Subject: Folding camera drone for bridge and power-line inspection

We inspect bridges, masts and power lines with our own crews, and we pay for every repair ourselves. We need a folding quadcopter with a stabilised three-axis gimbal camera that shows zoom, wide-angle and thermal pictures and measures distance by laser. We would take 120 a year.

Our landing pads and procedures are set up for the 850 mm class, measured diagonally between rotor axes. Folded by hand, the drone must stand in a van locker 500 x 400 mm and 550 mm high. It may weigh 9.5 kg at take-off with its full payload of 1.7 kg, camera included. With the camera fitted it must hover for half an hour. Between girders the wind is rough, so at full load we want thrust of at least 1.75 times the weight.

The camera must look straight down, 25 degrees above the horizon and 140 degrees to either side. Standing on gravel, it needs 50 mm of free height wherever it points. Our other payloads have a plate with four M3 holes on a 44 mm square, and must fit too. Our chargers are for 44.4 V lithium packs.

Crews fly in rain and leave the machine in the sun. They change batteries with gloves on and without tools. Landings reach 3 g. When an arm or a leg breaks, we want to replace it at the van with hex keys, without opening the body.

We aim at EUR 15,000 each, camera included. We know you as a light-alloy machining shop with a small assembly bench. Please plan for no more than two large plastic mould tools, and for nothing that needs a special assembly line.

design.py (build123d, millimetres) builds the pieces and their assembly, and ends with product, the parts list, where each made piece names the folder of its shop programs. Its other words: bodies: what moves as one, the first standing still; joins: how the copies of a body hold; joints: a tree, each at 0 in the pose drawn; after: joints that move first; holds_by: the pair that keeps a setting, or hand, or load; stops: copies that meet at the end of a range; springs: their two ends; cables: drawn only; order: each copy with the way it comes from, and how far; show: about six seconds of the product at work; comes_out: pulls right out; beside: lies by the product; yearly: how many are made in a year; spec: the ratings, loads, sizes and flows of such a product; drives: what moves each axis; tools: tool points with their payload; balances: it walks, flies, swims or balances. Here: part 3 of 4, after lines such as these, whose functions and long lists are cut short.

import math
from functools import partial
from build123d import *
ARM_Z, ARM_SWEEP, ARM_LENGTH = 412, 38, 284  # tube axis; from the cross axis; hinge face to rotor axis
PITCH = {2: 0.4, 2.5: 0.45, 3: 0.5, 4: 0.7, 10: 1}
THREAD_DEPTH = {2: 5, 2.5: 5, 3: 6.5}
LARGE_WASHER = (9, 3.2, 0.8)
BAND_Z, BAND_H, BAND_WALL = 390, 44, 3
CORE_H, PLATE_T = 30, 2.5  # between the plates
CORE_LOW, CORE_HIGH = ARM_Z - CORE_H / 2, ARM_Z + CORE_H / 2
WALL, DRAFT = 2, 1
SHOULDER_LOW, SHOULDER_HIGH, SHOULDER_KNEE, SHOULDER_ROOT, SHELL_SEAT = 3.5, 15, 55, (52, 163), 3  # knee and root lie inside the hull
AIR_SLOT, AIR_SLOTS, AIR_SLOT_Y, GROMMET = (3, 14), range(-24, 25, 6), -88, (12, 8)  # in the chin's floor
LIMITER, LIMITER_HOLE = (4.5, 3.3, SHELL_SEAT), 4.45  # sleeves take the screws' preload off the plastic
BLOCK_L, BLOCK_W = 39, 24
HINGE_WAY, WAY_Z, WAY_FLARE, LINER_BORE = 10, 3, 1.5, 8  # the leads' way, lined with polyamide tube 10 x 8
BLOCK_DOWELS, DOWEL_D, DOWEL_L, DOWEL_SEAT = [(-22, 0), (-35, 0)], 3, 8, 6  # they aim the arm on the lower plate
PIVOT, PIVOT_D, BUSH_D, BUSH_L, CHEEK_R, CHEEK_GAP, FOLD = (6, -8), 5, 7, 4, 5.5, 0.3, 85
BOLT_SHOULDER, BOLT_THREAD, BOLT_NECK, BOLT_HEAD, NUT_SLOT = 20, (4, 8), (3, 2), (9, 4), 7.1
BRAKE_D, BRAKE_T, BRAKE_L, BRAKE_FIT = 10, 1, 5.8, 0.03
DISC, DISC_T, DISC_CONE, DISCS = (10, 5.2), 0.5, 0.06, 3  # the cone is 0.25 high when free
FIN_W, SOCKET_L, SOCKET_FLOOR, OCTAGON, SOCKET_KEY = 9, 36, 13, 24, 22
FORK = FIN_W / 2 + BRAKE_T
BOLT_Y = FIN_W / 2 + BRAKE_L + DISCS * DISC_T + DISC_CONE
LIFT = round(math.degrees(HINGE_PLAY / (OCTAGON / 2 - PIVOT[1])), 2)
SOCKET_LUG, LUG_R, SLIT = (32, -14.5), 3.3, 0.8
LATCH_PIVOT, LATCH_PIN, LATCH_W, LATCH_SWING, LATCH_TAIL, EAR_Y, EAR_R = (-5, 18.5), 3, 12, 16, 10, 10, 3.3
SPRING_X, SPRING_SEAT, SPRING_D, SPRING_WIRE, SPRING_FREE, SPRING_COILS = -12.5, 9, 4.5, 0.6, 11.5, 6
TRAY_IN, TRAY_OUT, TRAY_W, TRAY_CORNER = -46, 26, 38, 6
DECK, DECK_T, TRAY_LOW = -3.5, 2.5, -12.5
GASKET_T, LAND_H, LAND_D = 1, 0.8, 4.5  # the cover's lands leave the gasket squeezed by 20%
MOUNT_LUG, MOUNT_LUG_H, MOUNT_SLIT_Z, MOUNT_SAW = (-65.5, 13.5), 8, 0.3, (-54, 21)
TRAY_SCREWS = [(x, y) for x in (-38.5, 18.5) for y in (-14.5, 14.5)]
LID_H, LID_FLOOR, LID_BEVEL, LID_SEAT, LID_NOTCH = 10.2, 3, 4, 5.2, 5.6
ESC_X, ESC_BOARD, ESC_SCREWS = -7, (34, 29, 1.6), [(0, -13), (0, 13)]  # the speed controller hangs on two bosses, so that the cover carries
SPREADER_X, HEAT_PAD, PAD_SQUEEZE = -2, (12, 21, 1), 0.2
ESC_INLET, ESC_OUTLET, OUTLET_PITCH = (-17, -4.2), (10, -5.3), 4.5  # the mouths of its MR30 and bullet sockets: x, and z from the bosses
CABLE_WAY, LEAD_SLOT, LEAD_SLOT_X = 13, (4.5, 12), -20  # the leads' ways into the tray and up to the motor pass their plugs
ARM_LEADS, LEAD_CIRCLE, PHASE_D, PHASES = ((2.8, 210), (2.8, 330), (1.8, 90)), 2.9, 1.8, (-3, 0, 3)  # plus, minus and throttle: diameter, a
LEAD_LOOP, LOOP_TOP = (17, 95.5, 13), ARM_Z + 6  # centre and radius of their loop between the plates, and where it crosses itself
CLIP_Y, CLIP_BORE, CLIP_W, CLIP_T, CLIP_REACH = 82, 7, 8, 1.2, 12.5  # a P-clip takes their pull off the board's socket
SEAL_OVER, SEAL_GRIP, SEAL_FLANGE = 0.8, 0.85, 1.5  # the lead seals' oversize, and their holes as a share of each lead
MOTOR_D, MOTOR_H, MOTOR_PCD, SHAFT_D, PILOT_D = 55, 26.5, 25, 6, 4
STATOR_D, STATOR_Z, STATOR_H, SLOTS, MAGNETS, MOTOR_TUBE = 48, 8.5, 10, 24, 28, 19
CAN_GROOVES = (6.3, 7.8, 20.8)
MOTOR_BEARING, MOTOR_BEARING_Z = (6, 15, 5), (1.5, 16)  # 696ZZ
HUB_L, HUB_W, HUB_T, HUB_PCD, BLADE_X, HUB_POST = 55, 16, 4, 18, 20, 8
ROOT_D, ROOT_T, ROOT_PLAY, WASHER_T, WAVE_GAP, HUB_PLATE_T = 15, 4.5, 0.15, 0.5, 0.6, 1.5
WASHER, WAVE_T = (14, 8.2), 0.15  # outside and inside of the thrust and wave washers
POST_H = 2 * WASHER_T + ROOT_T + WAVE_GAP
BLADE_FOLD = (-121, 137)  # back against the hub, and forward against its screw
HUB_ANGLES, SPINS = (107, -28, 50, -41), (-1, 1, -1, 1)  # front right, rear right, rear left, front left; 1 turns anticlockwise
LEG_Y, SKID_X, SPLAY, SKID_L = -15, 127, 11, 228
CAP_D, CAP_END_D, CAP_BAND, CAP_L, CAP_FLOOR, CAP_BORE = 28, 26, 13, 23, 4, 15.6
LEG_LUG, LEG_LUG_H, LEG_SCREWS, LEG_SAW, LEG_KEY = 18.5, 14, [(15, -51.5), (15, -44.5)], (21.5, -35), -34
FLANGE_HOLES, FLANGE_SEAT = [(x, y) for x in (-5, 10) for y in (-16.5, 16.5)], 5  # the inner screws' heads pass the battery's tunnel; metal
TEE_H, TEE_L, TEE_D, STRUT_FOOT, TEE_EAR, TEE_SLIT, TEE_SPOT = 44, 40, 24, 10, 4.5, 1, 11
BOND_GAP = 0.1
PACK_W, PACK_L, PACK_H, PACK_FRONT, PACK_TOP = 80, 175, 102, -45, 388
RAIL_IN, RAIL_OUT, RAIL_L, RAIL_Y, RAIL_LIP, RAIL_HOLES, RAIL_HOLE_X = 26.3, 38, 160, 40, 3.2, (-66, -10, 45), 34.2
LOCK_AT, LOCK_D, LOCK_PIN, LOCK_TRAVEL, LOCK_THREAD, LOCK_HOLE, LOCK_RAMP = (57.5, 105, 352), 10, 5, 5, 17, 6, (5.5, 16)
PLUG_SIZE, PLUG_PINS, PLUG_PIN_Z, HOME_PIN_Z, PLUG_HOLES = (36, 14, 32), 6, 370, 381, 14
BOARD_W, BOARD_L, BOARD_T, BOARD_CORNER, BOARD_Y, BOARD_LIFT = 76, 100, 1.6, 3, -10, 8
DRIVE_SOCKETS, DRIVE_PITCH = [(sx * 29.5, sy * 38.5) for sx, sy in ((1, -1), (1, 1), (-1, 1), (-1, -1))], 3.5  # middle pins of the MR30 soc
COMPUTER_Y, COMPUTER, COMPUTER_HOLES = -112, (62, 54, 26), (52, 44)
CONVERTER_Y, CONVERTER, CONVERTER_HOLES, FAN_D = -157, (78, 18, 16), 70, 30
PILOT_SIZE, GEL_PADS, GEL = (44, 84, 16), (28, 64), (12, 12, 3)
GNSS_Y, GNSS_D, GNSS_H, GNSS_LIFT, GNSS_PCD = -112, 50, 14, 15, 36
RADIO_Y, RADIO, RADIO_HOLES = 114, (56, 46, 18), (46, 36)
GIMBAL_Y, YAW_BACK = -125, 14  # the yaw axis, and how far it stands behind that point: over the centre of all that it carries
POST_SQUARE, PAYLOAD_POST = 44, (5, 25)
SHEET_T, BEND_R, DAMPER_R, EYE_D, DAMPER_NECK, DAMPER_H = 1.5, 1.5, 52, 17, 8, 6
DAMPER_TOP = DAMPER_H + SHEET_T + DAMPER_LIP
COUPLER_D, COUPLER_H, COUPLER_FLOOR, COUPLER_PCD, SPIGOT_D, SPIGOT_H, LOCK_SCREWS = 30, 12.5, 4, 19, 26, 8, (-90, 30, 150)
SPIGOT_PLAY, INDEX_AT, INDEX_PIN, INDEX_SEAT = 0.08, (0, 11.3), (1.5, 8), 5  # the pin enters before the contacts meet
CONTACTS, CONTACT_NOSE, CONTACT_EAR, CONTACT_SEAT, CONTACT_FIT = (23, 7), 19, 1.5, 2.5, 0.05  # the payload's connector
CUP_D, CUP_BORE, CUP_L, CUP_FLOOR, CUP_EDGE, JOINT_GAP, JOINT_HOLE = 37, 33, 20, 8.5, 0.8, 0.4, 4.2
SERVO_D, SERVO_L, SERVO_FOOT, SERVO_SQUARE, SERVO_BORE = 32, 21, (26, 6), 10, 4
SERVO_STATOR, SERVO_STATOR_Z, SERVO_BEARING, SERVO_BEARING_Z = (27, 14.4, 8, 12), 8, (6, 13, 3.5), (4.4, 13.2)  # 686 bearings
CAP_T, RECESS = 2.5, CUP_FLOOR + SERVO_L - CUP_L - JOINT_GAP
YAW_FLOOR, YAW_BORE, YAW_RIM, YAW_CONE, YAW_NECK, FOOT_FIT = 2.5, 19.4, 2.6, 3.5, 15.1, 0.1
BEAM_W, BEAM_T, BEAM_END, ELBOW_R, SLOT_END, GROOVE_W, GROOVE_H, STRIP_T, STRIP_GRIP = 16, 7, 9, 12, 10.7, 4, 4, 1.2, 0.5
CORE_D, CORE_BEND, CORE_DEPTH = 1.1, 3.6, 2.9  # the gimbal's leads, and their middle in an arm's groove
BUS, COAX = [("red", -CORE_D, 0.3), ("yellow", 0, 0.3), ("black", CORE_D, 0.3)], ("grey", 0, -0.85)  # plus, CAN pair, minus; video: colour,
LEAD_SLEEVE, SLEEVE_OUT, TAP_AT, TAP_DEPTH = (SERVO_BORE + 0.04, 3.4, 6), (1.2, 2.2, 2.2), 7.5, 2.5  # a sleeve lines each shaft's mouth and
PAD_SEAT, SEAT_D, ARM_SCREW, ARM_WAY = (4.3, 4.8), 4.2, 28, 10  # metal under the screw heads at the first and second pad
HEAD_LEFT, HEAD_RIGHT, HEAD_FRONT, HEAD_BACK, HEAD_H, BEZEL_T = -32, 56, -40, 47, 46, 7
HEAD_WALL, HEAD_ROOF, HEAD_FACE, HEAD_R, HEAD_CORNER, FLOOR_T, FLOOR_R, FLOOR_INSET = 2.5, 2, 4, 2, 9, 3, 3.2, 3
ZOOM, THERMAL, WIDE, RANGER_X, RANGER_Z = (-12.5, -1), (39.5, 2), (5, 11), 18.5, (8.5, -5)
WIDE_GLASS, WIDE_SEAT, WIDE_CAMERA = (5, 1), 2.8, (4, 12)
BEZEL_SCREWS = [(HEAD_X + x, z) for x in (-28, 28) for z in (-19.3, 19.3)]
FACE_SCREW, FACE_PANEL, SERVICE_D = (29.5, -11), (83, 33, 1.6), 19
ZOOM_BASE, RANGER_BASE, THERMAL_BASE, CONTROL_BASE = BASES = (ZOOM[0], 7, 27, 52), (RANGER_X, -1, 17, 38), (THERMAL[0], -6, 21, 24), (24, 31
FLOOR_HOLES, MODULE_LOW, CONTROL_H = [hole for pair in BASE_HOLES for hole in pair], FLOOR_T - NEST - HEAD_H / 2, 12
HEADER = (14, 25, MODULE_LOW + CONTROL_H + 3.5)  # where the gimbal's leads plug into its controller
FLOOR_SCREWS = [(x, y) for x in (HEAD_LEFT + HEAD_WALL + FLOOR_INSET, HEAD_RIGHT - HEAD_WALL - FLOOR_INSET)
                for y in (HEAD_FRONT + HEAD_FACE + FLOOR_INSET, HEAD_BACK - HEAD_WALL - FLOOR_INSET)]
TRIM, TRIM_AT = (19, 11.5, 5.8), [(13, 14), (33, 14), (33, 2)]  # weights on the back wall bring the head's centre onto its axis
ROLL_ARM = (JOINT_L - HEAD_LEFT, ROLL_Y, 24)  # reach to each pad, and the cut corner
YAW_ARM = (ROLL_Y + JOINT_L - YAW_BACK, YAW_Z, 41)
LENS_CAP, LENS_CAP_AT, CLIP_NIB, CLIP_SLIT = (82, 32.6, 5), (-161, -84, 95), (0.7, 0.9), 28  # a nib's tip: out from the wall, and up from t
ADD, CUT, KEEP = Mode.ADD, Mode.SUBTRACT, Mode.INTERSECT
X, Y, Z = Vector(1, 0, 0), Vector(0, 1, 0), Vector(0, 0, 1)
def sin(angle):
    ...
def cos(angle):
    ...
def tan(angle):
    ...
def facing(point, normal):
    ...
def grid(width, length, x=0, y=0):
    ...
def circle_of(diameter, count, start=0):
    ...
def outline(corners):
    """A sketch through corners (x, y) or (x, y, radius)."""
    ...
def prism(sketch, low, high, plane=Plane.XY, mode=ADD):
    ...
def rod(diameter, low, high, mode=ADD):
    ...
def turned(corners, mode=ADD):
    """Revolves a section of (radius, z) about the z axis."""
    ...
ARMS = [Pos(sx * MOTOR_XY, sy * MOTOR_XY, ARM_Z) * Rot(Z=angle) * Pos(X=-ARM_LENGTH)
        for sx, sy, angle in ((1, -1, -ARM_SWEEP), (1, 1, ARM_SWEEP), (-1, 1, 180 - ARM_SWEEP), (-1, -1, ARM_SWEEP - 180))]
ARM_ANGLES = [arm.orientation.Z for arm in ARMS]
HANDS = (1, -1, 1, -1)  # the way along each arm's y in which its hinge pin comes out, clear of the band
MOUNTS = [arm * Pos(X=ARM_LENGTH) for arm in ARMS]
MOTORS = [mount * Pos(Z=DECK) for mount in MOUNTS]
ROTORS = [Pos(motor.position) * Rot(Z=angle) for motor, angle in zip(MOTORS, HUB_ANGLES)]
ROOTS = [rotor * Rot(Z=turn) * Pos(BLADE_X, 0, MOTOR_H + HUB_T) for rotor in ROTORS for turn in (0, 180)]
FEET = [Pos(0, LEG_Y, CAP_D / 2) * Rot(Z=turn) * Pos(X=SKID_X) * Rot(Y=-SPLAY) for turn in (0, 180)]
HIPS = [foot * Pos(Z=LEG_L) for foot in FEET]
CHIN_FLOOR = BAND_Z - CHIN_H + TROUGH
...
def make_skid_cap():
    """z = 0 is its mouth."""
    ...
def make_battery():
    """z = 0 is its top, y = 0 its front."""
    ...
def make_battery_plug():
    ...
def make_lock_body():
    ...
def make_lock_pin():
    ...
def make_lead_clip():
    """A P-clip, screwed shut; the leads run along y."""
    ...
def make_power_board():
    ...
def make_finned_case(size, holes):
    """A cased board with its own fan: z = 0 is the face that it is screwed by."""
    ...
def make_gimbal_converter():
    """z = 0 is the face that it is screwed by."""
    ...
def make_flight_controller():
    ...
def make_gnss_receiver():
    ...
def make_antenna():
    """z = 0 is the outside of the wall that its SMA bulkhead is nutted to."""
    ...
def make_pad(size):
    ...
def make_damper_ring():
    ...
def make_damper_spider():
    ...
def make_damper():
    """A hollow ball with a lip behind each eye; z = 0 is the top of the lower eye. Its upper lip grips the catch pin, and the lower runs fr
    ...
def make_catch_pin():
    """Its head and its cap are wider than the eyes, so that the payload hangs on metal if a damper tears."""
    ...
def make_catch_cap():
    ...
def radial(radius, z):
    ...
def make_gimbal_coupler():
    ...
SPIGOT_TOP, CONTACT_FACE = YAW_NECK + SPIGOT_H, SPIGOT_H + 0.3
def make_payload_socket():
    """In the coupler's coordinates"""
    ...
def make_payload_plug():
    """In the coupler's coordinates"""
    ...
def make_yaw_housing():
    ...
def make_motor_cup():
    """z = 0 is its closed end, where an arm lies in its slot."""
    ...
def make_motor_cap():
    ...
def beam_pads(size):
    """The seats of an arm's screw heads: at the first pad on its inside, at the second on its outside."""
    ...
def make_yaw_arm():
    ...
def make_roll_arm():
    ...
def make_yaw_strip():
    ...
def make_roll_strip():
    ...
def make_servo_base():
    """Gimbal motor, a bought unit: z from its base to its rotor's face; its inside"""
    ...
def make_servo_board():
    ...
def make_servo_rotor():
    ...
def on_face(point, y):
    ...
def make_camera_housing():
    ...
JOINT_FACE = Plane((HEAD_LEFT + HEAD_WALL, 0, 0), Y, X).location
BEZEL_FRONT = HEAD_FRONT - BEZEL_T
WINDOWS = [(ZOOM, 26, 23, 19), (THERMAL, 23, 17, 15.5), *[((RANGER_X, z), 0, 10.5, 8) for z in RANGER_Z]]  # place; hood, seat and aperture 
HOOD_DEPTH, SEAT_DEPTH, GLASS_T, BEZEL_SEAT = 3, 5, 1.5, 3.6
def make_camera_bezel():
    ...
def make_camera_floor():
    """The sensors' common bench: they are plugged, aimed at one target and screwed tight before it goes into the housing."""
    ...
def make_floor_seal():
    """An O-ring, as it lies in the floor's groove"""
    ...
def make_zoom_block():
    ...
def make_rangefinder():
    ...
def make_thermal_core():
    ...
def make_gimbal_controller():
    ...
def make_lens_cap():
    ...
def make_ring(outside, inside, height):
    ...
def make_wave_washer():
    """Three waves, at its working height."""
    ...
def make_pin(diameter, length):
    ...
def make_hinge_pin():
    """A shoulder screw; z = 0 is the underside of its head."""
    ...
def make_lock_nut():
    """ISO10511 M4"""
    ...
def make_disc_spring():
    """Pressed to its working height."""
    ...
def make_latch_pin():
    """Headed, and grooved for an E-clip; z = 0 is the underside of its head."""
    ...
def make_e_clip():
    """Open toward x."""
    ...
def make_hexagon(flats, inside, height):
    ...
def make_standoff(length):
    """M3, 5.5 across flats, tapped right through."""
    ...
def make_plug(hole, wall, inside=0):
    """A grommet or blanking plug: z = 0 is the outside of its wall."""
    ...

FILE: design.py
def make_screw(code):
    """ISO4762 socket cap and ISO7380 button screws."""
    size, length = (float(v) for v in code.split(" M")[1].split("x"))
    with BuildPart() as screw:
        if code.startswith("ISO4762"):
            head, height = {2: 3.8, 2.5: 4.5, 3: 5.5}[size], size
            rod(head, 0, height)
        else:
            head, height = {2.5: 4.7, 3: 5.7}[size], 0.55 * size
            turned([(0, 0), (head / 2, 0), (head / 2, 0.25), (head / 2 - 0.8, height - 0.3), (head / 5, height), (0, height)])
        rod(size, -length, 0)
        prism(outline(circle_of(0.8 * size, 6)), height / 2, height, mode=CUT)
    return screw.part


def down(points, z):
    """Screws whose heads bear on a face at z from above."""
    return [Pos(x, y, z) for x, y in points]


def up(points, z):
    return [facing((x, y, z), -Z) for x, y in points]


def each(places, inner):
    return [place * spot for place in places for spot in inner]


COVER, SHELL = Pos(Z=BAND_Z + BAND_H), Pos(Z=BAND_Z) * Rot(Y=180)
LID_Z = TRAY_LOW - LAND_H
DAMPER_SEATS = each([DAMPER_PLANE], down(DAMPERS, 0))
LIMITERS = down(SHELL_HOLES, BAND_Z + BAND_H) + down(SHELL_HOLES, BAND_Z - SHELL_SEAT) + down(PAYLOAD_POSTS, CHIN_FLOOR)
ANTENNAS = [COVER * face for face in ANTENNA_FACES]
LOCK = facing(LOCK_AT, X)
SCREWS = {
    "Lower frame screw": ("ISO7380 M3x8", up(HINGE_HOLES + BAND_HOLES, UNDER_PLATE)),
    "Upper frame screw": ("ISO7380 M3x8", down(HINGE_HOLES + BAND_HOLES, OVER_PLATE)),
    "Hanger screw": ("ISO7380 M3x8", down(RAIL_SCREWS + PLUG_SCREWS, CORE_LOW)),
    "Hip screw": ("ISO7380 M3x6", down(HIP_HOLES, OVER_PLATE)),
    "Hip bolt": ("ISO7380 M3x12", up(HIP_HOLES, UNDER_PLATE - FLANGE_SEAT)),
    "Computer screw": ("ISO7380 M3x6", down(COMPUTER_SCREWS, CORE_LOW)),
    "Converter screw": ("ISO7380 M3x6", down(CONVERTER_SCREWS, CORE_LOW)),
    "Standoff screw": ("ISO7380 M3x6", up(BOARD_SCREWS + CLIP_SCREWS, UNDER_PLATE)),
    "Clip screw": ("ISO7380 M3x6", down(CLIP_SCREWS, CORE_LOW + BOARD_LIFT + 2 * CLIP_T)),
    "Board screw": ("ISO7380 M3x5", down(BOARD_SCREWS, CORE_LOW + BOARD_LIFT + BOARD_T)),
    "Radio screw": ("ISO7380 M3x6", up(RADIO_SCREWS, CORE_HIGH)),
    "Receiver screw": ("ISO4762 M3x22", up(GNSS_SCREWS, CORE_HIGH)),
    "Cover screw": ("ISO4762 M3x8", down(SHELL_HOLES, BAND_Z + BAND_H + SHELL_SEAT)),
    "Shell screw": ("ISO4762 M3x8", up(SHELL_HOLES, BAND_Z - SHELL_SEAT)),
    "Socket screw": ("ISO4762 M2.5x8", each(ARMS, [facing((SOCKET_LUG[0], -FIN_W / 2, SOCKET_LUG[1]), -Y)])),
    "Mount screw": ("ISO4762 M2.5x8", each(MOUNTS, down([(MOUNT_LUG[0], side * MOUNT_LUG[1]) for side in (-1, 1)], MOUNT_LUG_H / 2))),
    "Key screw": ("ISO7380 M2.5x3", each(ARMS, [SOCKET_KEY_SEAT]) + each(MOUNTS, [MOUNT_KEY_SEAT]) + each(HIPS, [LEG_KEY_SEAT])),
    "Controller screw": ("ISO4762 M2x5", each(MOUNTS, up(ESC_SCREWS, TRAY_LOW - ESC_BOARD[2]))),
    "Motor screw": ("ISO7380 M3x6", each(MOUNTS, up(MOTOR_HOLES, DECK - DECK_T))),
    "Tray screw": ("ISO4762 M2.5x10", each(MOUNTS, up(TRAY_SCREWS, LID_Z - LID_SEAT))),
    "Hub screw": ("ISO7380 M3x8", each(ROTORS, down(HUB_HOLES, MOTOR_H + HUB_T))),
    "Blade screw": ("ISO7380 M3x10", each(ROOTS, [Pos(Z=POST_H + HUB_PLATE_T + 0.8)])),
    "Leg screw": ("ISO4762 M2.5x8", each(HIPS, [facing((x, -FIN_W / 2, z), -Y) for x, z in LEG_SCREWS])),
    "Tee bolt": ("ISO4762 M2.5x10", each(FEET, TEE_HEADS[1:])),
    "Skid bolt": ("ISO7380 M2.5x25", each(FEET, TEE_HEADS[:1])),
    "Post screw": ("ISO7380 M3x10", down(PAYLOAD_POSTS, CHIN_FLOOR + SHELL_SEAT + LARGE_WASHER[2])),
    "Ring screw": ("ISO7380 M3x8", up(PAYLOAD_POSTS, RING.position.Z)),
    "Spider screw": ("ISO7380 M2.5x5", each([SPIDER], down(COUPLER_HOLES, SHEET_T))),
    "Coupler screw": ("ISO7380 M2.5x5", each([COUPLER], radial(COUPLER_D / 2, SPIGOT_H / 2))),
    "Yaw base screw": ("ISO4762 M2x6", each([YAW_HOUSING], down(SERVO_HOLES, RECESS + YAW_FLOOR))),
    "Yaw rotor screw": ("ISO4762 M2x8", each([YAW_BEAM * beam_pads(YAW_ARM)[0]], down(SERVO_HOLES, 0))),
    "Roll base screw": ("ISO4762 M2x10", each([YAW_BEAM * beam_pads(YAW_ARM)[1]], down(SERVO_HOLES, 0))),
    "Roll rotor screw": ("ISO4762 M2x10", each([ROLL_BEAM * beam_pads(ROLL_ARM)[0]], down(SERVO_HOLES, 0))),
    "Pitch base screw": ("ISO4762 M2x10", each([ROLL_BEAM * beam_pads(ROLL_ARM)[1]], down(SERVO_HOLES, 0))),
    "Pitch rotor screw": ("ISO4762 M2x8", each([HEAD * JOINT_FACE], down(SERVO_HOLES, 0))),
    "Arm screw": ("ISO4762 M2x3", [YAW_BEAM * facing((YAW_ARM[0] - BEAM_T, ARM_SCREW, 0), -X)]),
    "Bezel screw": ("ISO4762 M2x6", [HEAD * on_face(point, BEZEL_FRONT + BEZEL_SEAT) for point in (*BEZEL_SCREWS, FACE_SCREW)]),
    "Floor screw": ("ISO4762 M2x6", each([HEAD], up(FLOOR_SCREWS, -HEAD_H / 2))),
    "Module screw": ("ISO4762 M2x5", each([HEAD], up(FLOOR_HOLES, -HEAD_H / 2))),
}


def copies(shape, places):
    return [place * shape for place in places]


def screws(name):
    code, places = SCREWS[name]
    return copies(make_screw(code), places)


def on_pivot(y, side=1):
    """The four places on the hinges' axes at y, facing to a side; y counts toward where the pin comes out."""
    return [arm * facing((PIVOT[0], hand * y, PIVOT[1]), Y * side * hand) for arm, hand in zip(ARMS, HANDS)]


def window(k):
    point, _, glass, _ = WINDOWS[k]
    return HEAD * on_face(point, BEZEL_FRONT + SEAT_DEPTH) * make_ring(glass - 0.1, 0, GLASS_T)


if __name__ == "__main__":
    assembly = Compound(children=[
        Pos(Z=UNDER_PLATE) * make_lower_plate(),  # Lower plate-1
        Pos(Z=CORE_HIGH) * make_upper_plate(),  # Upper plate-1
        *copies(make_band_side(), [Pos(Z=BAND_Z) * Rot(Z=a) for a in (0, 180)]),  # Band side
        *copies(make_band_end(), [Pos(Z=BAND_Z) * Rot(Z=a) for a in (0, 180)]),  # Band end
        COVER * make_top_cover(),  # Top cover-1
        SHELL * make_lower_shell(),  # Lower shell-1
        *copies(make_battery_rail(), [Pos(0, RAIL_Y, UNDER_PLATE) * Rot(Z=a) for a in (0, 180)]),  # Battery rail
        Pos(0, PACK_FRONT, PACK_TOP) * make_battery(),  # Battery-1
        Pos(0, PLUG_Y, UNDER_PLATE) * make_battery_plug(),  # Battery plug-1
        LOCK * make_lock_body(),  # Battery lock body-1
        LOCK * make_lock_pin(),  # Battery lock pin-1
        BOARD * make_power_board(),  # Power board-1
        *copies(make_standoff(BOARD_LIFT), down(BOARD_SCREWS + CLIP_SCREWS, CORE_LOW)),  # Board standoff
        *copies(make_lead_clip(), CLIPS),  # Lead clip
        *copies(make_ring(*LIMITER), LIMITERS),  # Screw sleeve
        Pos(0, COMPUTER_Y, UNDER_PLATE) * Rot(Y=180) * make_finned_case(COMPUTER, COMPUTER_HOLES),  # Video computer-1
        Pos(0, CONVERTER_Y, UNDER_PLATE) * Rot(Y=180) * make_gimbal_converter(),  # Gimbal converter-1
        *copies(make_standoff(CORE_H), down(HIP_HOLES, CORE_LOW)),  # Hip post
        Pos(0, RADIO_Y, OVER_PLATE) * make_finned_case(RADIO, RADIO_HOLES),  # Radio-1
        Pos(Z=OVER_PLATE + GEL[2]) * make_flight_controller(),  # Flight controller-1
        *copies(make_pad(GEL), down(grid(*GEL_PADS), OVER_PLATE)),  # Gel pad
        Pos(0, GNSS_Y, OVER_PLATE + GNSS_LIFT) * make_gnss_receiver(),  # Satellite receiver-1
        *copies(make_ring(6, 3.2, GNSS_LIFT), down(GNSS_SCREWS, OVER_PLATE)),  # Receiver spacer
        *copies(make_antenna(), ANTENNAS),  # Antenna
        *copies(make_hexagon(8, 6.4, 2), each(ANTENNAS, [Pos(Z=-WALL - 2)])),  # Antenna nut
        *copies(make_hinge_block(), ARMS[::2]),  # Hinge block
        *copies(make_mirrored_hinge_block(), ARMS[1::2]),  # Mirrored hinge block
        *copies(make_arm_socket(), ARMS),  # Arm socket
        *copies(make_pin(DOWEL_D, DOWEL_L), each(ARMS, down(BLOCK_DOWELS, DOWEL_SEAT - DOWEL_L - CORE_H / 2))),  # Block dowel
        *copies(make_hinge_pin(), on_pivot(BOLT_Y)),  # Hinge pin
        *copies(make_lock_nut(), on_pivot(-EAR_Y, -1)),  # Hinge nut
        *copies(make_ring(BRAKE_D, 5.3, BRAKE_T), on_pivot(-FORK)),  # Brake washer
        *copies(make_brake_bush(), on_pivot(FIN_W / 2)),  # Brake bush
        *copies(make_disc_spring(), each(on_pivot(FIN_W / 2 + BRAKE_L), [Pos(Z=k * DISC_T) for k in range(DISCS)])),  # Brake spring
        *copies(make_ring(BUSH_D, PIVOT_D + 0.04, BUSH_L), each(ARMS, [facing((PIVOT[0], s * (FIN_W / 2 - BUSH_L), PIVOT[1]), Y * s) for s in (-1, 1)])),  # Hinge bush
        *copies(make_ring(HINGE_WAY - BOND_GAP, LINER_BORE, BLOCK_L), each(ARMS, [facing((-0.1, 0, WAY_Z), -X)])),  # Block liner
        *copies(make_ring(HINGE_WAY - BOND_GAP, LINER_BORE, SOCKET_FLOOR - PIVOT[0]), each(ARMS, [facing((PIVOT[0], 0, WAY_Z), X)])),  # Socket liner
        *copies(make_arm_latch(), ARMS),  # Arm latch
        *copies(make_latch_pin(), each(ARMS, [facing((LATCH_PIVOT[0], EAR_Y, LATCH_PIVOT[1]), Y)])),  # Latch pin

        *copies(make_e_clip(), each(ARMS, [Plane((LATCH_PIVOT[0], -EAR_Y - 0.1, LATCH_PIVOT[1]), -Z, -Y).location])),  # Latch clip
        *copies(make_latch_spring(), each(ARMS, [Pos(SPRING_X, 0, SPRING_SEAT)])),  # Latch spring
        *copies(make_arm_tube(), each(ARMS, [Plane((SOCKET_FLOOR, 0, 0), Z, X).location])),  # Arm tube
        *copies(make_motor_mount(), MOUNTS),  # Motor mount
        *copies(make_mount_gasket(), each(MOUNTS, [Pos(Z=LID_Z)])),  # Mount gasket
        *copies(make_lead_seal(), each(MOUNTS, [Plane((TRAY_IN - SEAL_FLANGE, 0, 0), Y, X).location])),  # Lead seal
        *copies(make_phase_seal(), each(MOUNTS, [Pos(LEAD_SLOT_X, 0, DECK + SEAL_FLANGE) * Rot(X=180)])),  # Phase seal
        *copies(make_mount_cover(), each(MOUNTS, [Pos(Z=LID_Z)])),  # Mount cover
        *copies(make_speed_controller(), each(MOUNTS, [Pos(Z=TRAY_LOW)])),  # Speed controller
        *copies(make_pad(HEAT_PAD), each(MOUNTS, [Pos(SPREADER_X, 0, LID_Z - LID_H + LID_FLOOR)])),  # Heat pad
        *copies(make_motor_base(), MOTORS),  # Motor base
        *copies(make_stator(STATOR_D, MOTOR_TUBE, STATOR_H, SLOTS), each(MOTORS, [Pos(Z=STATOR_Z)])),  # Motor stator
        *copies(make_windings(STATOR_D, MOTOR_TUBE, STATOR_H, SLOTS), each(MOTORS, [Pos(Z=STATOR_Z)])),  # Motor windings
        *copies(make_bearing(*MOTOR_BEARING), each(MOTORS, [Pos(Z=z) for z in MOTOR_BEARING_Z])),  # Motor bearing
        *copies(make_motor_shaft(), ROTORS),  # Motor shaft
        *copies(make_motor_bell(), ROTORS),  # Motor bell
        *copies(make_magnet_ring(MOTOR_D, STATOR_D, 5, 22, MAGNETS, CAN_GROOVES), ROTORS),  # Motor magnet ring
        *copies(make_propeller_hub(), each(ROTORS, [Pos(Z=MOTOR_H)])),  # Propeller hub
        *copies(make_ring(*WASHER, WASHER_T), each(ROOTS, [Pos(), Pos(Z=WASHER_T + ROOT_T)])),  # Blade washer
        *copies(make_blade(-1), each(ROOTS[0:2] + ROOTS[4:6], [Pos(Z=WASHER_T)])),  # Clockwise blade
        *copies(make_blade(1), each(ROOTS[2:4] + ROOTS[6:8], [Pos(Z=WASHER_T)])),  # Anticlockwise blade
        *copies(make_wave_washer(), each(ROOTS, [Pos(Z=POST_H - WAVE_GAP)])),  # Wave washer
        *copies(make_hub_plate(), each(ROTORS, [Pos(Z=MOTOR_H + HUB_T + POST_H)])),  # Hub plate
        *copies(make_ring(*LARGE_WASHER), each(ROOTS, [Pos(Z=POST_H + HUB_PLATE_T)])),  # Hub washer
        *copies(make_leg_socket(), HIPS),  # Leg socket
        *copies(make_leg_strut(), each(FEET, [Pos(Z=STRUT_FOOT)])),  # Leg strut
        *copies(make_skid_tee(), FEET),  # Skid tee
        *copies(make_hexagon(5, 2.5, 2), each(FEET, TEE_NUTS)),  # Tee nut
        *copies(make_skid(), each(FEET, [Pos(Y=SKID_L / 2) * Rot(X=90)])),  # Skid
        *copies(make_skid_cap(), each(FEET, [facing((0, s * (SKID_L / 2 - CAP_L + CAP_FLOOR), 0), Y * s) for s in (-1, 1)])),  # Skid cap
        *copies(make_ring(PAYLOAD_POST[0], 3, PAYLOAD_POST[1]), down(PAYLOAD_POSTS, POST_FOOT)),  # Payload post
        *copies(make_ring(*LARGE_WASHER), up(PAYLOAD_POSTS, CHIN_FLOOR) + down(PAYLOAD_POSTS, CHIN_FLOOR + SHELL_SEAT)),  # Post washer
        facing((0, GIMBAL_Y, CHIN_FLOOR), -Z) * make_plug(GROMMET[0], WALL, GROMMET[1]),  # Grommet-1
        RING * make_damper_ring(),  # Damper ring-1
        *copies(make_damper(), DAMPER_SEATS),  # Damper
        *copies(make_catch_pin(), DAMPER_SEATS),  # Catch pin
        *copies(make_catch_cap(), each(DAMPER_SEATS, [Pos(Z=DAMPER_TOP)])),  # Catch cap
        SPIDER * make_damper_spider(),  # Damper spider-1
        COUPLER * make_payload_socket(),  # Payload socket-1
        COUPLER * make_payload_plug(),  # Payload plug-1
        YAW_HOUSING * Pos(*INDEX_AT, SPIGOT_TOP - INDEX_SEAT) * make_pin(*INDEX_PIN),  # Index pin-1
        COUPLER * make_gimbal_coupler(),  # Gimbal coupler-1
        YAW_HOUSING * make_yaw_housing(),  # Yaw housing-1
        *copies(make_motor_cup(), JOINTS),  # Motor cup
        *copies(make_motor_cap(), each(JOINTS[1:], [Pos(Z=CUP_L + JOINT_GAP)])),  # Motor cap
        *copies(make_servo_base(), SERVOS),  # Gimbal motor base
        *copies(make_servo_board(), SERVOS),  # Gimbal motor encoder
        *copies(make_stator(*SERVO_STATOR), each(SERVOS, [Pos(Z=SERVO_STATOR_Z)])),  # Gimbal motor stator
        *copies(make_windings(*SERVO_STATOR), each(SERVOS, [Pos(Z=SERVO_STATOR_Z)])),  # Gimbal motor windings
        *copies(make_bearing(*SERVO_BEARING), each(SERVOS, [Pos(Z=z) for z in SERVO_BEARING_Z])),  # Gimbal motor bearing
        *copies(make_servo_rotor(), SERVOS),  # Gimbal motor rotor
        *copies(make_magnet_ring(SERVO_D, SERVO_STATOR[0], SERVO_FOOT[1] + 0.5, SERVO_L - 2, 14), SERVOS),  # Gimbal motor magnet ring
        YAW_BEAM * make_yaw_arm(),  # Yaw arm-1
        YAW_BEAM * make_yaw_strip(),  # Yaw strip-1
        ROLL_BEAM * make_roll_arm(),  # Roll arm-1
        ROLL_BEAM * make_roll_strip(),  # Roll strip-1
        *copies(make_ring(*LEAD_SLEEVE), [servo * Pos(Z=SERVO_L + out - LEAD_SLEEVE[2]) for servo, out in zip(SERVOS, SLEEVE_OUT)]),  # Lead sleeve
        HEAD * make_camera_housing(),  # Camera housing-1
        HEAD * make_camera_bezel(),  # Camera bezel-1
        HEAD * Pos(Z=-HEAD_H / 2) * make_camera_floor(),  # Camera floor-1
        HEAD * Pos(Z=-HEAD_H / 2) * make_floor_seal(),  # Floor seal-1
        *copies(make_pad(TRIM), [HEAD * Plane((x, HEAD_BACK - HEAD_WALL, z), X, -Y).location for x, z in TRIM_AT]),  # Trim weight
        HEAD * facing((HEAD_RIGHT, 0, 0), X) * make_plug(SERVICE_D, HEAD_WALL),  # Service plug-1
        HEAD * make_zoom_block(),  # Zoom block-1
        HEAD * make_rangefinder(),  # Rangefinder-1
        HEAD * make_thermal_core(),  # Thermal core-1
        HEAD * make_gimbal_controller(),  # Gimbal controller-1
        HEAD * on_face(WIDE, BEZEL_FRONT + WIDE_SEAT + WIDE_CAMERA[1]) * make_ring(WIDE_CAMERA[0] - BOND_GAP, 0, WIDE_CAMERA[1]),  # Wide camera-1
        HEAD * on_face(WIDE, BEZEL_FRONT + WIDE_SEAT) * make_ring(WIDE_GLASS[0] - BOND_GAP, 0, WIDE_GLASS[1]),  # Wide window-1
        window(0),  # Zoom window-1
        window(1),  # Thermal window-1
        window(2),  # Laser window-1
        window(3),  # Receiver window-1
        Pos(*LENS_CAP_AT[:2]) * Rot(Z=LENS_CAP_AT[2]) * make_lens_cap(),  # Lens cap-1
        *screws("Lower frame screw"),  # Lower frame screw
        *screws("Upper frame screw"),  # Upper frame screw
        *screws("Hanger screw"),  # Hanger screw
        *screws("Hip screw"),  # Hip screw
        *screws("Hip bolt"),  # Hip bolt
        *screws("Converter screw"),  # Converter screw
        *screws("Computer screw"),  # Computer screw
        *screws("Standoff screw"),  # Standoff screw
        *screws("Board screw"),  # Board screw
        *screws("Clip screw"),  # Clip screw
        *screws("Radio screw"),  # Radio screw
        *screws("Receiver screw"),  # Receiver screw
        *screws("Cover screw"),  # Cover screw
        *screws("Shell screw"),  # Shell screw
        *screws("Socket screw"),  # Socket screw
        *screws("Mount screw"),  # Mount screw
        *screws("Key screw"),  # Key screw
        *screws("Controller screw"),  # Controller screw
        *screws("Motor screw"),  # Motor screw
        *screws("Tray screw"),  # Tray screw
        *screws("Hub screw"),  # Hub screw
        *screws("Blade screw"),  # Blade screw
        *screws("Leg screw"),  # Leg screw
        *screws("Tee bolt"),  # Tee bolt
        *screws("Skid bolt"),  # Skid bolt
        *screws("Post screw"),  # Post screw
        *screws("Ring screw"),  # Ring screw
        *screws("Spider screw"),  # Spider screw
        *screws("Coupler screw"),  # Coupler screw
        *screws("Yaw base screw"),  # Yaw base screw
        *screws("Yaw rotor screw"),  # Yaw rotor screw
        *screws("Roll base screw"),  # Roll base screw
        *screws("Roll rotor screw"),  # Roll rotor screw
        *screws("Pitch base screw"),  # Pitch base screw
        *screws("Pitch rotor screw"),  # Pitch rotor screw
        *screws("Arm screw"),  # Arm screw
        *screws("Bezel screw"),  # Bezel screw
        *screws("Floor screw"),  # Floor screw
        *screws("Module screw"),  # Module screw
    ])


# ---- The product
def xyz(place, *point):
    return [round(v, 3) for v in (place * Pos(*point)).position]


def way(place, direction):
    return [round(v, 6) for v in (place * Pos(direction)).position - place.position]


def named(piece, first=1, last=None):
    return [f"{piece}-{k}" for k in range(first, (last or first) + 1)]


def of(k, *pieces):
    """The copies of the k-th arm, leg or joint; a piece is a name, or (name, copies in each)."""
    pairs = [p if isinstance(p, tuple) else (p, 1) for p in pieces]
    return [copy for piece, count in pairs for copy in named(piece, k * count + 1, (k + 1) * count)]


def all_of(name):
    return named(name, 1, len(SCREWS[name][1]))


def put(copies, direction=None, travel=30, **more):
    step = {"put": [copies] if isinstance(copies, str) else copies}
    return {**step, "from": list(direction), "travel": travel, **more} if direction else step


def group(name, steps, direction, travel):
    return [{"group": name, "steps": steps}, put("@" + name, direction, travel)]


def made(folder, material, finish):
    return {"folder": folder, "material": material, "finish": finish}


def bought(name, material, finish, grams, **more):
    return {"bought": name, "material": material, "finish": finish, "grams": grams, **more}


def threads(size, points, start, end):
    return [{"male": False, "d": size, "pitch": PITCH[size], "from": [x, y, start], "to": [x, y, end]} for x, y in points]


def cable(diameter, colour, *points):
    """points: (body, place, point, direction), each in its place's coordinates."""
    return {"d": diameter, "finish": f"{colour} rubber", "through": [[body, xyz(place, *point), way(place, Vector(direction).normalized())] for body, place, point, direction in points]}


SIDES = ("front right", "rear right", "rear left", "front left")
BLOCKS = [f"{'Hinge block' if hand > 0 else 'Mirrored hinge block'}-{k // 2 + 1}" for k, hand in enumerate(HANDS)]
BLADES = [f"{'Clockwise' if SPINS[k // 2] < 0 else 'Anticlockwise'} blade-{k // 4 * 2 + k % 2 + 1}" for k in range(8)]
ALU, STRONG_ALU, SHEET_ALU = "aluminium 6061-T6", "aluminium 7075-T6", "aluminium 5052-H32"
BLACK, PURPLE, PAINT = "#17181b anodised", "#a428a8 anodised", "#17181b paint"
MOTOR = "brushless outrunner motor 5010, 170 KV, 50 V, 18 A, 24 slots, 28 poles, two 696ZZ bearings"
SERVO = "hollow-shaft brushless gimbal motor 2708 with two 686 bearings, magnetic encoder and CAN driver, 12 V, 1.5 A, 0.2 N m, end stops at 165 degrees each way"
PLUNGER = "index plunger M10x1, pin 5, travel 5, no rest position"
MOTOR_FIXED = ["Motor base", "Motor stator", "Motor windings", ("Motor bearing", 2)]
MOTOR_TURNING = ["Motor shaft", "Motor bell", "Motor magnet ring"]
SERVO_FIXED = ["Gimbal motor base", "Gimbal motor encoder", "Gimbal motor stator", "Gimbal motor windings", ("Gimbal motor bearing", 2)]
SERVO_TURNING = ["Gimbal motor rotor", "Gimbal motor magnet ring"]
MODULES = ["Zoom block-1", "Rangefinder-1", "Thermal core-1", "Gimbal controller-1"]
GLASSES = ["Zoom window-1", "Thermal window-1", "Laser window-1", "Receiver window-1", "Wide window-1"]
WORLD = Pos()


def stowed(k):
    """The latch lifted, the hub turned across its arm, and both blades laid back along it."""
    turn = (ARM_ANGLES[k] + 90 - HUB_ANGLES[k] + 180) % 360 - 180
    return {f"latch {SIDES[k]}": LATCH_SWING, f"rotor {SIDES[k]}": round(turn * SPINS[k]), f"blade {2 * k + 1}": 85, f"blade {2 * k + 2}": -85}


def arm_joints(k):
    side, arm = SIDES[k], ARMS[k]
    return [
        {"name": f"latch {side}", "type": "hinge", "on": "frame", "moves": f"latch {side}", "at": xyz(arm, LATCH_PIVOT[0], 0, LATCH_PIVOT[1]), "axis": way(arm, -Y), "range": [0, LATCH_SWING]},
        {"name": f"fold {side}", "type": "hinge", "on": "frame", "moves": f"arm {side}", "at": xyz(arm, PIVOT[0], 0, PIVOT[1]), "axis": way(arm, Y), "range": [-LIFT, FOLD],
         "after": stowed(k), "holds_by": of(k, "Arm socket", "Arm latch")},
        {"name": f"rotor {side}", "type": "hinge", "on": f"arm {side}", "moves": f"rotor {side}", "at": xyz(ROTORS[k], 0, 0, 0), "axis": [0, 0, SPINS[k]]},
        *[{"name": f"blade {b + 1}", "type": "hinge", "on": f"rotor {side}", "moves": f"blade {b + 1}", "at": xyz(ROOTS[b], 0, 0, 0), "axis": [0, 0, 1],
           "range": sorted(SPINS[k] * angle for angle in BLADE_FOLD), "holds_by": [f"Blade washer-{2 * b + 2}", BLADES[b]]} for b in (2 * k, 2 * k + 1)]]


def hinge_steps(k):
    arm, side, out = ARMS[k], SIDES[k], Y * HANDS[k]
    bushes = of(k, ("Hinge bush", 2))
    socket = [put(of(k, "Arm socket")), put(bushes[0], way(arm, -Y), 10), put(bushes[1], way(arm, Y), 10), put(of(k, "Socket liner"), way(arm, X), 35)]
    return group(f"hinge {side}", [
        put(BLOCKS[k]), put(of(k, "Block liner"), way(arm, -X), 45), put(of(k, ("Block dowel", 2)), -Z, 10), put(of(k, "Hinge nut"), way(arm, -out), 10),
        {"put": of(k, "Brake bush"), "path": [way(arm, -out * (BRAKE_L + 1)), way(arm, X * 20)]}, *group(f"socket {side}", socket, way(arm, X), 20), put(of(k, "Brake washer"), -Z, 15),
        *[put(spring, way(arm, out), 10) for spring in of(k, ("Brake spring", DISCS))], put(of(k, "Hinge pin"), way(arm, out), 35),
        put(of(k, "Latch spring"), Z, 15), put(of(k, "Arm latch"), Z, 15), put(of(k, "Latch pin"), way(arm, Y)), put(of(k, "Latch clip"), Z, 10)], Z, 50)


def drive_steps(k):
    """The leads, which hang from the hinge with their seal and plug, go through tube and mount, and are plugged in before the cover goes on."""
    arm, side = ARMS[k], SIDES[k]
    lid = group(f"tray lid {side}", [put(of(k, "Mount cover")), put(of(k, "Heat pad"), Z, 15), put(of(k, "Mount gasket"), Z, 10)], -Z, 15)
    drive = [put(of(k, "Motor mount")), put(of(k, "Lead seal"), way(arm, -X), 35), put(of(k, "Phase seal"), Z, 10),
             put(of(k, *MOTOR_FIXED, *MOTOR_TURNING), Z), put(of(k, ("Motor screw", 4)), -Z, 20), put(of(k, "Speed controller"), -Z, 15), put(of(k, ("Controller screw", 2)), -Z, 15)]
    return [put(of(k, "Arm tube"), way(arm, X), 40), put(f"Key screw-{k + 1}", Z, 10), put(of(k, "Socket screw"), way(arm, -Y), 15), *group(f"drive {side}", drive, way(arm, X), 40),
            put(f"Key screw-{k + 5}", -Z, 10), put(of(k, ("Mount screw", 2)), Z, 20), *lid, put(of(k, ("Tray screw", 4)), -Z, 20)]


def leg_steps(k):
    foot, caps = FEET[k], of(k, ("Skid cap", 2))
    leg = [put(of(k, "Skid tee")), put(of(k, "Skid"), way(foot, Y), 150), put(of(k, "Leg strut"), way(foot, Z), 45), put(of(k, ("Tee nut", 5)), way(foot, -X), 15),
           put(of(k, "Skid bolt", ("Tee bolt", 4)), way(foot, X)), put(caps[0], way(foot, -Y)), put(caps[1], way(foot, Y))]
    return [*group(f"leg {k + 1}", leg, way(foot, -Z), 60), put([f"Key screw-{k + 9}", *of(k, ("Leg screw", 2))], way(foot, -Y), 15)]


def belly_steps():
    """The lower shell with the whole payload mount, whose lead is plugged into converter and computer as the shell is offered up."""
    spider = [put("Gimbal coupler-1"), put("Payload socket-1", Z, 10), put("Damper spider-1", Z, 10), put(all_of("Spider screw"), Z, 10)]
    return [put("Lower shell-1"), put(named("Screw sleeve", 9, 20), -Z, 20), put("Grommet-1", -Z, 10), put(named("Post washer", 1, 4), -Z, 10), put(named("Payload post", 1, 4), -Z, 10),
            put(named("Post washer", 5, 8), Z, 10), put(all_of("Post screw"), Z, 15), put(["Battery lock body-1", "Battery lock pin-1"], X),
            put("Damper ring-1", -Z, 10), put(all_of("Ring screw"), -Z, 15), put(named("Damper", 1, 4), -Z, 15), *group("spider", spider, -Z, 15),
            put(named("Catch pin", 1, 4), -Z, 25), put(named("Catch cap", 1, 4), Z, 8)]


def gimbal_steps():
    def motor(k, direction):
        return [put(of(k, *SERVO_FIXED, *SERVO_TURNING)), put(of(k, "Lead sleeve"), direction, 10)]

    bezel = group("bezel", [put("Camera bezel-1"), put(GLASSES, -Y, 10), put("Wide camera-1", Y, 15)], -Y, 15)
    sensors = group("sensors", [put("Camera floor-1"), put("Floor seal-1", Z, 5), put(MODULES, Z, 10), put(all_of("Module screw"), -Z, 10)], -Z, 50)
    head = [put("Camera housing-1"), put("Motor cap-2", -X, 10), *group("pitch motor", motor(2, X), -X, 20), put(all_of("Pitch rotor screw"), X, 20), put("Service plug-1", X, 10),
            put(named("Trim weight", 1, len(TRIM_AT)), -Y, 10), *bezel, put(all_of("Bezel screw"), -Y, 15), *sensors, put(all_of("Floor screw"), -Z, 10), put("Motor cup-3", -X, 20)]
    return [put("Yaw housing-1"), *group("yaw motor", motor(0, -Z), -Z, 20), put(all_of("Yaw base screw"), Z), put(["Payload plug-1", "Index pin-1"], Z, 10), put("Motor cup-1", -Z, 20),
            put("Yaw arm-1", -Z, 20), put(all_of("Yaw rotor screw"), -Z, 15), put("Arm screw-1", -Y, 10),
            put("Motor cup-2", -Y, 20), *group("roll motor", motor(1, -Y), -Y, 20), put(all_of("Roll base screw"), Y, 15), put("Yaw strip-1", (Y + Z).normalized(), 8),
            put("Motor cap-1", -Y, 12), put("Roll arm-1", -Y, 10), put(all_of("Roll rotor screw"), -Y, 20),
            {"group": "head", "steps": head}, {"put": ["@head"], "path": [[10, 0, 0], [0, -100, 0]]}, put(all_of("Pitch base screw"), -X, 15), put("Roll strip-1", (Y - X).normalized(), 8)]


def propeller_steps(k):
    washers = of(k, ("Blade washer", 4))
    return [put(of(k, "Propeller hub"), Z, 10), put(of(k, ("Hub screw", 2)), Z, 15), put(washers[::2], Z, 10), put(BLADES[2 * k:2 * k + 2], Z, 15), put(washers[1::2], Z, 10),
            put(of(k, ("Wave washer", 2)), Z, 10), put(of(k, "Hub plate"), Z, 10), put(of(k, ("Hub washer", 2)), Z, 10), put(of(k, ("Blade screw", 2)), Z, 15)]


def arm_cables(k):
    """Plus, minus and throttle lead from the power board to the speed controller, with an MR30 plug at each end, and the three phase leads, which end in bullet plugs.
    From clip to tube the three lie in a braided sleeve, which is stiff enough to push them back through the liners. Folded, they lie on an arc about the pivot,
    of radius 10 and 13, and take 15 and 19 mm; the loop between the plates gives 19 before it is that tight."""
    arm, mount, body = ARMS[k], MOUNTS[k], f"arm {SIDES[k]}"
    (px, py), (loop_x, loop_y, radius), clip_z = DRIVE_SOCKETS[k], LEAD_LOOP, CORE_LOW + BOARD_LIFT + CLIP_T + CLIP_BORE / 2
    flank, end, last = math.copysign(1, px), math.copysign(1, py), 270 + ARM_SWEEP
    leads = []
    for (d, angle), colour, pin in zip(ARM_LEADS, ("red", "black", "white"), (1, -1, 0)):
        (y, z), (way_y, way_z) = lead_place(angle), lead_place(angle, LINER_BORE / 4)
        r = radius - flank * end * way_y
        loop = [("frame", WORLD, (flank * (loop_x + r * cos(a)), end * (loop_y + r * sin(a)), clip_z + (LOOP_TOP - clip_z) * a / last + way_z), (-flank * sin(a), end * cos(a), 0.1 * (0 < a < last)))
                for a in (0, 90, 180, 270, last)]
        leads.append(cable(d, colour, ("frame", BOARD, (px + end * pin * DRIVE_PITCH, py, BOARD_T + 1.5), Y * end),
                           *[("frame", WORLD, (px - end * way_y, end * (CLIP_Y + side * CLIP_W / 2), clip_z + way_z), Y * end) for side in (-1, 1)], *loop,
                           *[(on, arm, (x, way_y, WAY_Z + way_z), X) for on, x in (("frame", -BLOCK_L - 1), ("frame", PIVOT[0] - 1), (body, PIVOT[0] + 1), (body, SOCKET_FLOOR + 1))],
                           *[(body, mount, (x, y, z), X) for x in (TRAY_IN - SEAL_FLANGE - 1, TRAY_IN + WALL - 0.5)],
                           *[(body, mount, (ESC_INLET[0] + x, -pin * DRIVE_PITCH, TRAY_LOW + ESC_INLET[1]), X) for x in (-10, 3)]))
    bend, under, low, back = 3 * PHASE_D, DECK - DECK_T, TRAY_LOW + ESC_OUTLET[1], ESC_OUTLET[0] + 5
    for y, pin in zip(PHASES, (-OUTLET_PITCH, 0, OUTLET_PITCH)):
        points = [((LEAD_SLOT_X, y, DECK + STATOR_Z - STATOR_H / 5), -Z), ((LEAD_SLOT_X, y, under), -Z), ((LEAD_SLOT_X + bend, y, under - bend), X),
                  ((back, pin, low + 2 * bend), X), ((back + bend, pin, low + bend), -Z), ((back, pin, low), -X), ((ESC_OUTLET[0] - 3, pin, low), -X)]
        leads.append(inboard(PHASE_D, "black", *points, body=body, place=mount))
    return leads


def gimbal_leads():
    """The bus (plus, CAN pair, minus) goes in four plugged lengths from the payload's plug to each motor in turn, and on to the controller.
    Beside it one unbroken coax takes the video from the controller to the payload's plug."""
    bodies, bend = ("frame", "yaw", "roll", "head"), CORE_BEND

    def arm(k, side, layer, end):
        """From a rotor's face along its arm's groove, and into the second pad so far off the next axis."""
        beam, (reach, rise, corner), deep = (YAW_BEAM, ROLL_BEAM)[k], (YAW_ARM, ROLL_ARM)[k], CORE_DEPTH + layer
        top, flank, tangent = rise - deep, reach - deep, (ELBOW_R - deep) * tan(22.5)
        first, second, slant = Vector(reach - corner - deep * tan(22.5), top), Vector(flank, rise - corner - deep * tan(22.5)), (X - Y).normalized()
        points = [(Vector(-layer, top + bend), -Y), (Vector(bend - layer, top), X), (first - X * tangent, X), (first + slant * tangent, slant),
                  (second - slant * tangent, slant), (second - Y * tangent, -Y), (Vector(flank, end + bend), -Y), (Vector(flank - bend, end), -X)]
        return [(bodies[k + 1], beam, point + Z * side, direction) for point, direction in points]

    def head(side, layer):
        """Round the zoom block, and in a loop that lets the floor down."""
        (x, y, z), wall, back, turn = HEADER, HEAD_LEFT + HEAD_WALL + 2 - layer, ZOOM_BASE[1] + ZOOM_BASE[3] / 2 - 2, 6
        points = [((wall - bend, layer, 0), X), ((wall, layer + bend, 0), Y), ((wall, back, 0), Y), ((wall + turn + layer, back + turn + layer, 0), X),
                  ((35, back + turn + layer, z), X), ((35 + turn + layer, back, z), -Y), ((35, y - layer, z), -X), ((x, y - layer, z), -X)]
        return [("head", HEAD * Pos(Z=-side), point, direction) for point, direction in points]

    def at_motor(k, side, *points):
        return [(bodies[k], SERVOS[k], (x, -side, z), direction) for x, z, direction in points]

    def plug(side, y):
        return [("frame", COUPLER, (side, y, SPIGOT_H - CONTACT_SEAT), -Z)]

    inlet, outlet, leads = TAP_AT + 0.6, TAP_AT - 0.6, []
    for colour, side, layer in BUS:
        turn = (outlet - layer) / 2
        out = [at_motor(k, side, (outlet, TAP_DEPTH, -Z), (outlet, -0.2, -Z), (outlet - turn, -0.2 - turn, -X), (layer, -0.2, Z), (layer, 4, Z)) for k in range(3)]
        into = [at_motor(k, side, (inlet, -1.8, Z), (inlet, TAP_DEPTH, Z)) for k in range(3)]
        leads += [cable(CORE_D, colour, *points) for points in (plug(side, -2.6) + into[0], *[out[k] + arm(k, side, layer, inlet) + into[k + 1] for k in range(2)], out[2] + head(side, layer))]
    colour, side, layer = COAX
    through = [at_motor(k, side, (layer, 4, Z)) for k in range(3)]
    return [*leads, cable(CORE_D, colour, *plug(side, -layer), *through[0], *arm(0, side, layer, layer), *through[1], *arm(1, side, layer, layer), *through[2], *head(side, layer))]


def mount_lead():
    """From converter and computer to the payload's socket. Its plugs pass the grommet, and its loop in the chin lets the shell down by 150 to reach them"""
    radius, top, fall, leads = 24, CHIN_FLOOR + 56, 6, []
    for k, colour in enumerate(("red", "black", "yellow", "grey")):
        out = (k - 1.5) * (CORE_D + 0.1)
        loop = [((lead_place(-90 * n, radius + out)[0], GIMBAL_Y + lead_place(-90 * n, radius + out)[1], top - fall * n), (*lead_place(-90 * n - 90, 1), -0.15)) for n in range(5)]
        if k < 2:
            start = [((7, CONVERTER_Y - out, UNDER_PLATE - CONVERTER[2]), -Z), *loop[1:]]
        else:
            start = [((COMPUTER[0] / 2 - 3, COMPUTER_Y - out, UNDER_PLATE - 7), X), ((COMPUTER[0] / 2 + 8, COMPUTER_Y - out, UNDER_PLATE - 16), -Z), *loop]
        down_to = [((-out, GIMBAL_Y, z), -Z) for z in (CHIN_FLOOR + 8, SPIDER.position.Z)]
        leads.append(inboard(CORE_D, colour, *start, ((radius / 2, GIMBAL_Y - radius / 2 - out, top - 5 * fall), (-1, 0, -0.3)), *down_to))
    return leads


def inboard(diameter, colour, *points, body="frame", place=WORLD):
    return cable(diameter, colour, *[(body, place, point, direction) for point, direction in points])


def supply(diameter, *points, apart=X, body="frame", place=WORLD):
    """Plus and minus, side by side."""
    return [inboard(diameter, colour, *[(Vector(point) + apart * side * (diameter / 2 + 0.1), direction) for point, direction in points], body=body, place=place)
            for colour, side in (("red", 1), ("black", -1))]


BOARD_TOP, PILOT_TOP, CONTROL_TOP = CORE_LOW + BOARD_LIFT + BOARD_T, OVER_PLATE + GEL[2] + PILOT_SIZE[2] - 8, MODULE_LOW + CONTROL_H

product = {
    "name": "Folding quadcopter with three-axis gimbal camera",
    "yearly": 120,
    "pieces": {
        "Lower plate": made("lower_plate", ALU, BLACK),
        "Upper plate": made("upper_plate", ALU, BLACK),
        "Band side": made("band_side", ALU, PURPLE),
        "Band end": made("band_end", ALU, PURPLE),
        "Top cover": made("top_cover", "ASA", "#17181b plastic"),
        "Lower shell": made("lower_shell", "ASA", "#17181b plastic"),
        "Battery rail": made("battery_rail", ALU, BLACK),
        "Power board": made("power_board", "FR4", "green plastic"),
        "Hinge block": made("hinge_block", STRONG_ALU, BLACK),
        "Mirrored hinge block": made("mirrored_hinge_block", STRONG_ALU, BLACK),
        "Brake bush": made("brake_bush", "brass C360", "brass"),
        "Arm socket": made("arm_socket", STRONG_ALU, BLACK),
        "Arm latch": made("arm_latch", STRONG_ALU, BLACK),
        "Latch spring": made("latch_spring", "stainless steel 304", "stainless steel"),
        "Motor mount": made("motor_mount", ALU, PURPLE),
        "Mount gasket": made("mount_gasket", "silicone", "#d8b8dc rubber"),
        "Lead seal": made("lead_seal", "silicone", "black rubber"),
        "Phase seal": made("phase_seal", "silicone", "black rubber"),
        "Mount cover": made("mount_cover", ALU, PURPLE),
        "Propeller hub": made("propeller_hub", STRONG_ALU, BLACK),
        "Hub plate": made("hub_plate", STRONG_ALU, BLACK),
        "Leg socket": made("leg_socket", ALU, BLACK),
        "Skid tee": made("skid_tee", "PA12", "black plastic"),
        "Skid cap": made("skid_cap", "rubber EPDM", "black rubber"),
        "Damper ring": made("damper_ring", SHEET_ALU, BLACK),
        "Damper spider": made("damper_spider", SHEET_ALU, BLACK),
        "Gimbal coupler": made("gimbal_coupler", ALU, BLACK),
        "Yaw housing": made("yaw_housing", ALU, BLACK),
        "Motor cup": made("motor_cup", ALU, BLACK),
        "Motor cap": made("motor_cap", ALU, BLACK),
        "Yaw arm": made("yaw_arm", ALU, BLACK),
        "Roll arm": made("roll_arm", ALU, BLACK),
        "Camera housing": made("camera_housing", ALU, "#26292d anodised"),
        "Camera bezel": made("camera_bezel", ALU, "#26292d anodised"),
        "Camera floor": made("camera_floor", ALU, "#26292d anodised"),
        "Lens cap": made("lens_cap", "PA12", "black plastic"),
        "Arm tube": bought("roll-wrapped carbon fibre tube 20 x 18, cut to length and drilled", "carbon fibre", "#2b2a28 plastic", 21),
        "Leg strut": bought("roll-wrapped carbon fibre tube 20 x 18, cut to length and drilled", "carbon fibre", "#2b2a28 plastic", 34),
        "Skid": bought("roll-wrapped carbon fibre tube 16 x 14, cut to length and cross-drilled", "carbon fibre", "#2b2a28 plastic", 17),
        "Motor base": bought(MOTOR, "aluminium", BLACK, 22, threads=threads(3, MOTOR_HOLES, 0, 4)),
        "Motor stator": bought(MOTOR, "silicon steel", "steel", 55),
        "Motor windings": bought(MOTOR, "copper", "copper", 42),
        "Motor bearing": bought(MOTOR, "steel", "steel", 4),
        "Motor shaft": bought(MOTOR, "steel", "steel", 6),
        "Motor bell": bought(MOTOR, "aluminium", BLACK, 14, threads=threads(3, HUB_HOLES, MOTOR_H, MOTOR_H - 4.7)),
        "Motor magnet ring": bought(MOTOR, "steel with neodymium magnets", PAINT, 47),
        "Speed controller": bought("field-oriented speed controller, 12S, 60 V, 30 A, PWM and CAN, with MR30 and bullet sockets", "FR4 on aluminium", "green plastic", 24),
        "Heat pad": bought("self-adhesive thermal gap pad 12 x 21 x 1, 6 W/mK", "silicone", "grey rubber", 0.7),
        "Clockwise blade": bought("folding propeller blade 18.4 x 6.5 inch, clockwise", "carbon-filled nylon", "#24262a plastic", 14),
        "Anticlockwise blade": bought("folding propeller blade 18.4 x 6.5 inch, anticlockwise", "carbon-filled nylon", "#24262a plastic", 14),
        "Blade washer": bought("ptfe washer M8, 8.2 x 14 x 0.5", "PTFE", "black plastic", 0.1),
        "Wave washer": bought("wave spring washer 8 x 14 x 0.15, for 8 mm shaft, 25 N", "spring steel", "bright steel", 0.12, flexible=True),
        **{name: bought("large washer M3, 3.2 x 9 x 0.8", "stainless steel", "blackened steel", 0.3) for name in ("Hub washer", "Post washer")},
        "Hinge pin": bought("shoulder screw 5 x 20, M4, 12.9", "alloy steel 12.9, hardened and ground", "blackened steel", 5.6,
                            threads=[{"male": True, "d": 4, "pitch": PITCH[4], "from": [0, 0, -BOLT_SHOULDER - BOLT_NECK[1]], "to": [0, 0, -BOLT_SHOULDER - BOLT_THREAD[1]]}]),
        "Hinge nut": {"bought": "ISO10511 M4", "finish": "blackened steel"},
        "Brake washer": {"bought": "ISO7089 M5", "finish": "brass", "material": "brass"},
        "Brake spring": bought("disc spring DIN 2093 A, 10 x 5.2 x 0.5, 325 N", "spring steel", "blackened steel", 0.22, flexible=True),
        "Block dowel": bought("hardened dowel pin 3 m6 x 8, steel, ISO 8734", "hardened steel, 60 HRC", "ground steel", 0.44),
        "Latch pin": bought("headed clevis pin 3 x 20, grooved for an E-clip", "hardened stainless steel", "ground steel", 1.3),
        "Latch clip": {"bought": "DIN6799 2.3", "finish": "blackened steel"},
        "Lead clip": bought("nylon P-clip for 7 mm bundles, M3", "PA6", "black plastic", 0.6),
        "Screw sleeve": bought("compression limiter M3, 4.5 x 3.3 x 3, brass", "brass", "brass", 0.19),
        "Block liner": bought("polyamide tube 10 x 8, cut to length as a cable bush", "PA12", "black plastic", 1.1),
        "Socket liner": bought("polyamide tube 10 x 8, cut to length as a cable bush", "PA12", "black plastic", 0.2),
        "Lead sleeve": bought("insulating sleeve 4 x 3.4, cut to length as a cable bush", "PVC", "black plastic", 0.03),
        **{name: bought("EPDM strip 4.5 x 1.2, cut to length", "rubber EPDM", "black rubber", grams) for name, grams in (("Yaw strip", 0.8), ("Roll strip", 0.6))},
        "Hip post": bought("hexagon standoff M3 x 30, female-female, 5.5 across flats, brass", "brass", "brass", 5.29, threads=threads(3, [(0, 0)], 0, CORE_H)),
        "Hinge bush": bought("wrapped composite bush 5 x 7 x 4", "mild steel strip with sintered bronze and PTFE lining", "tin-plated steel", 0.57),
        "Tee nut": {"bought": "ISO4032 M2.5", "finish": "stainless steel"},
        "Battery": bought("lithium-ion battery 12S, 44.4 V, 11 Ah, 110 A, with protection board, fuse and thermistor, 175 x 80 x 102", "cells in a PC case", "#26282b plastic", 2700),

        "Battery plug": bought("floating blind-mate anti-spark battery connector, 2 poles and a last-mate contact, polarised, 60 V, 120 A", "PA6 with gilt brass pins and brass inserts", "yellow plastic", 32,
                               threads=threads(3, [(-PLUG_HOLES, 0), (PLUG_HOLES, 0)], 0, -THREAD_DEPTH[3])),
        "Battery lock body": bought(PLUNGER, "zinc steel", "zinc steel", 12, threads=[{"male": True, "d": LOCK_D, "pitch": PITCH[LOCK_D], "from": [0, 0, -1], "to": [0, 0, -LOCK_THREAD]}]),
        "Battery lock pin": bought(PLUNGER, "steel pin, blackened, with a pa6 knob", "black", 10),
        "Board standoff": bought("hexagon standoff M3 x 8, female-female, 5.5 across flats, brass", "brass", "brass", 1.41, threads=threads(3, [(0, 0)], 0, BOARD_LIFT)),
        "Flight controller": bought("flight controller with inertial sensors and barometer, 5 V, 2.5 W", "board in an aluminium case", "orange plastic", 75),
        "Gel pad": bought("self-adhesive gel damping pad 12 x 12 x 3", "silicone", "blue rubber", 0.5),
        "Satellite receiver": bought("GNSS receiver with compass, 5 V, 0.5 W", "board in an ABS case with brass inserts", "black plastic", 35, threads=threads(3, circle_of(GNSS_PCD, 3, 90), 0, 5)),
        "Receiver spacer": bought("aluminium round spacer M3 x 15, plain, outside 6", "aluminium", "aluminium", 0.8),
        "Radio": bought("control, data and video radio, air unit with its own fan, 12 V, 8 W", "board in an aluminium case", "grey anodised", 85, threads=threads(3, grid(*RADIO_HOLES), 0, 5)),
        "Antenna": bought("2.4 GHz whip antenna on an SMA bulkhead", "brass in TPE", "black plastic", 9, threads=[{"male": True, "d": 6.4, "pitch": 0.7, "from": [0, 0, 0], "to": [0, 0, -8]}]),
        "Antenna nut": bought("SMA bulkhead nut 1/4-36", "brass", "brass", 0.4, threads=[{"male": False, "d": 6.4, "pitch": 0.7, "from": [0, 0, 0], "to": [0, 0, 2]}]),
        "Video computer": bought("video and tracking computer with its own fan, 12 V, 10 W", "board in an aluminium case", "grey anodised", 130, threads=threads(3, grid(*COMPUTER_HOLES), 0, 5)),
        "Gimbal converter": bought("step-down converter, 20 to 60 V in, 12 V 6 A out, short-circuit proof", "board in an aluminium case", "grey anodised", 32,
                                   threads=threads(3, circle_of(CONVERTER_HOLES, 2), 0, 5)),
        "Payload post": bought("aluminium round spacer M3 x 25, threaded, outside 5", "aluminium", BLACK, 0.9, threads=threads(3, [(0, 0)], 0, PAYLOAD_POST[1])),
        "Grommet": bought("push-in rubber grommet, bore 8, for a 12 mm hole in a 2 mm wall", "rubber", "black rubber", 0.5),
        "Payload socket": bought("payload socket with sprung contacts: 2 x 6 A, CAN pair and 50 ohm coaxial, on its lead", "PBT with gilt brass pins", "black plastic", 1.2),
        "Payload plug": bought("payload contact plate: 2 x 6 A, CAN pair and 50 ohm coaxial", "PBT with gilt brass pads", "black plastic", 0.9),
        "Index pin": bought("slotted spring pin ISO 8752 1.5 x 8, heavy duty", "spring steel", "blackened steel", 0.07),
        "Service plug": bought("rubber blanking plug for a 19 mm hole, 2.5 mm panel", "rubber", "black rubber", 1.5),
        "Damper": bought("hollow gimbal damper ball, 500 g in tension, pulls out at 60 N, for 8 mm holes", "silicone", "black rubber", 1.2),
        "Catch pin": bought("anti-drop pin M3 x 18 for gimbal dampers, head 12", "aluminium", BLACK, 0.7,
                            threads=[{"male": True, "d": 3, "pitch": PITCH[3], "from": [0, 0, DAMPER_TOP], "to": [0, 0, DAMPER_TOP + 5]}]),
        "Catch cap": bought("domed cap nut M3 with grip stem, for anti-drop pins", "aluminium", BLACK, 1.8, threads=threads(3, [(0, 0)], 0, 5.5)),
        "Gimbal motor base": bought(SERVO, "aluminium", BLACK, 7, threads=threads(2, SERVO_HOLES, 0, SERVO_BEARING_Z[0])),
        "Gimbal motor encoder": bought(SERVO, "FR4", "green plastic", 1),
        "Gimbal motor stator": bought(SERVO, "silicon steel", "steel", 15),
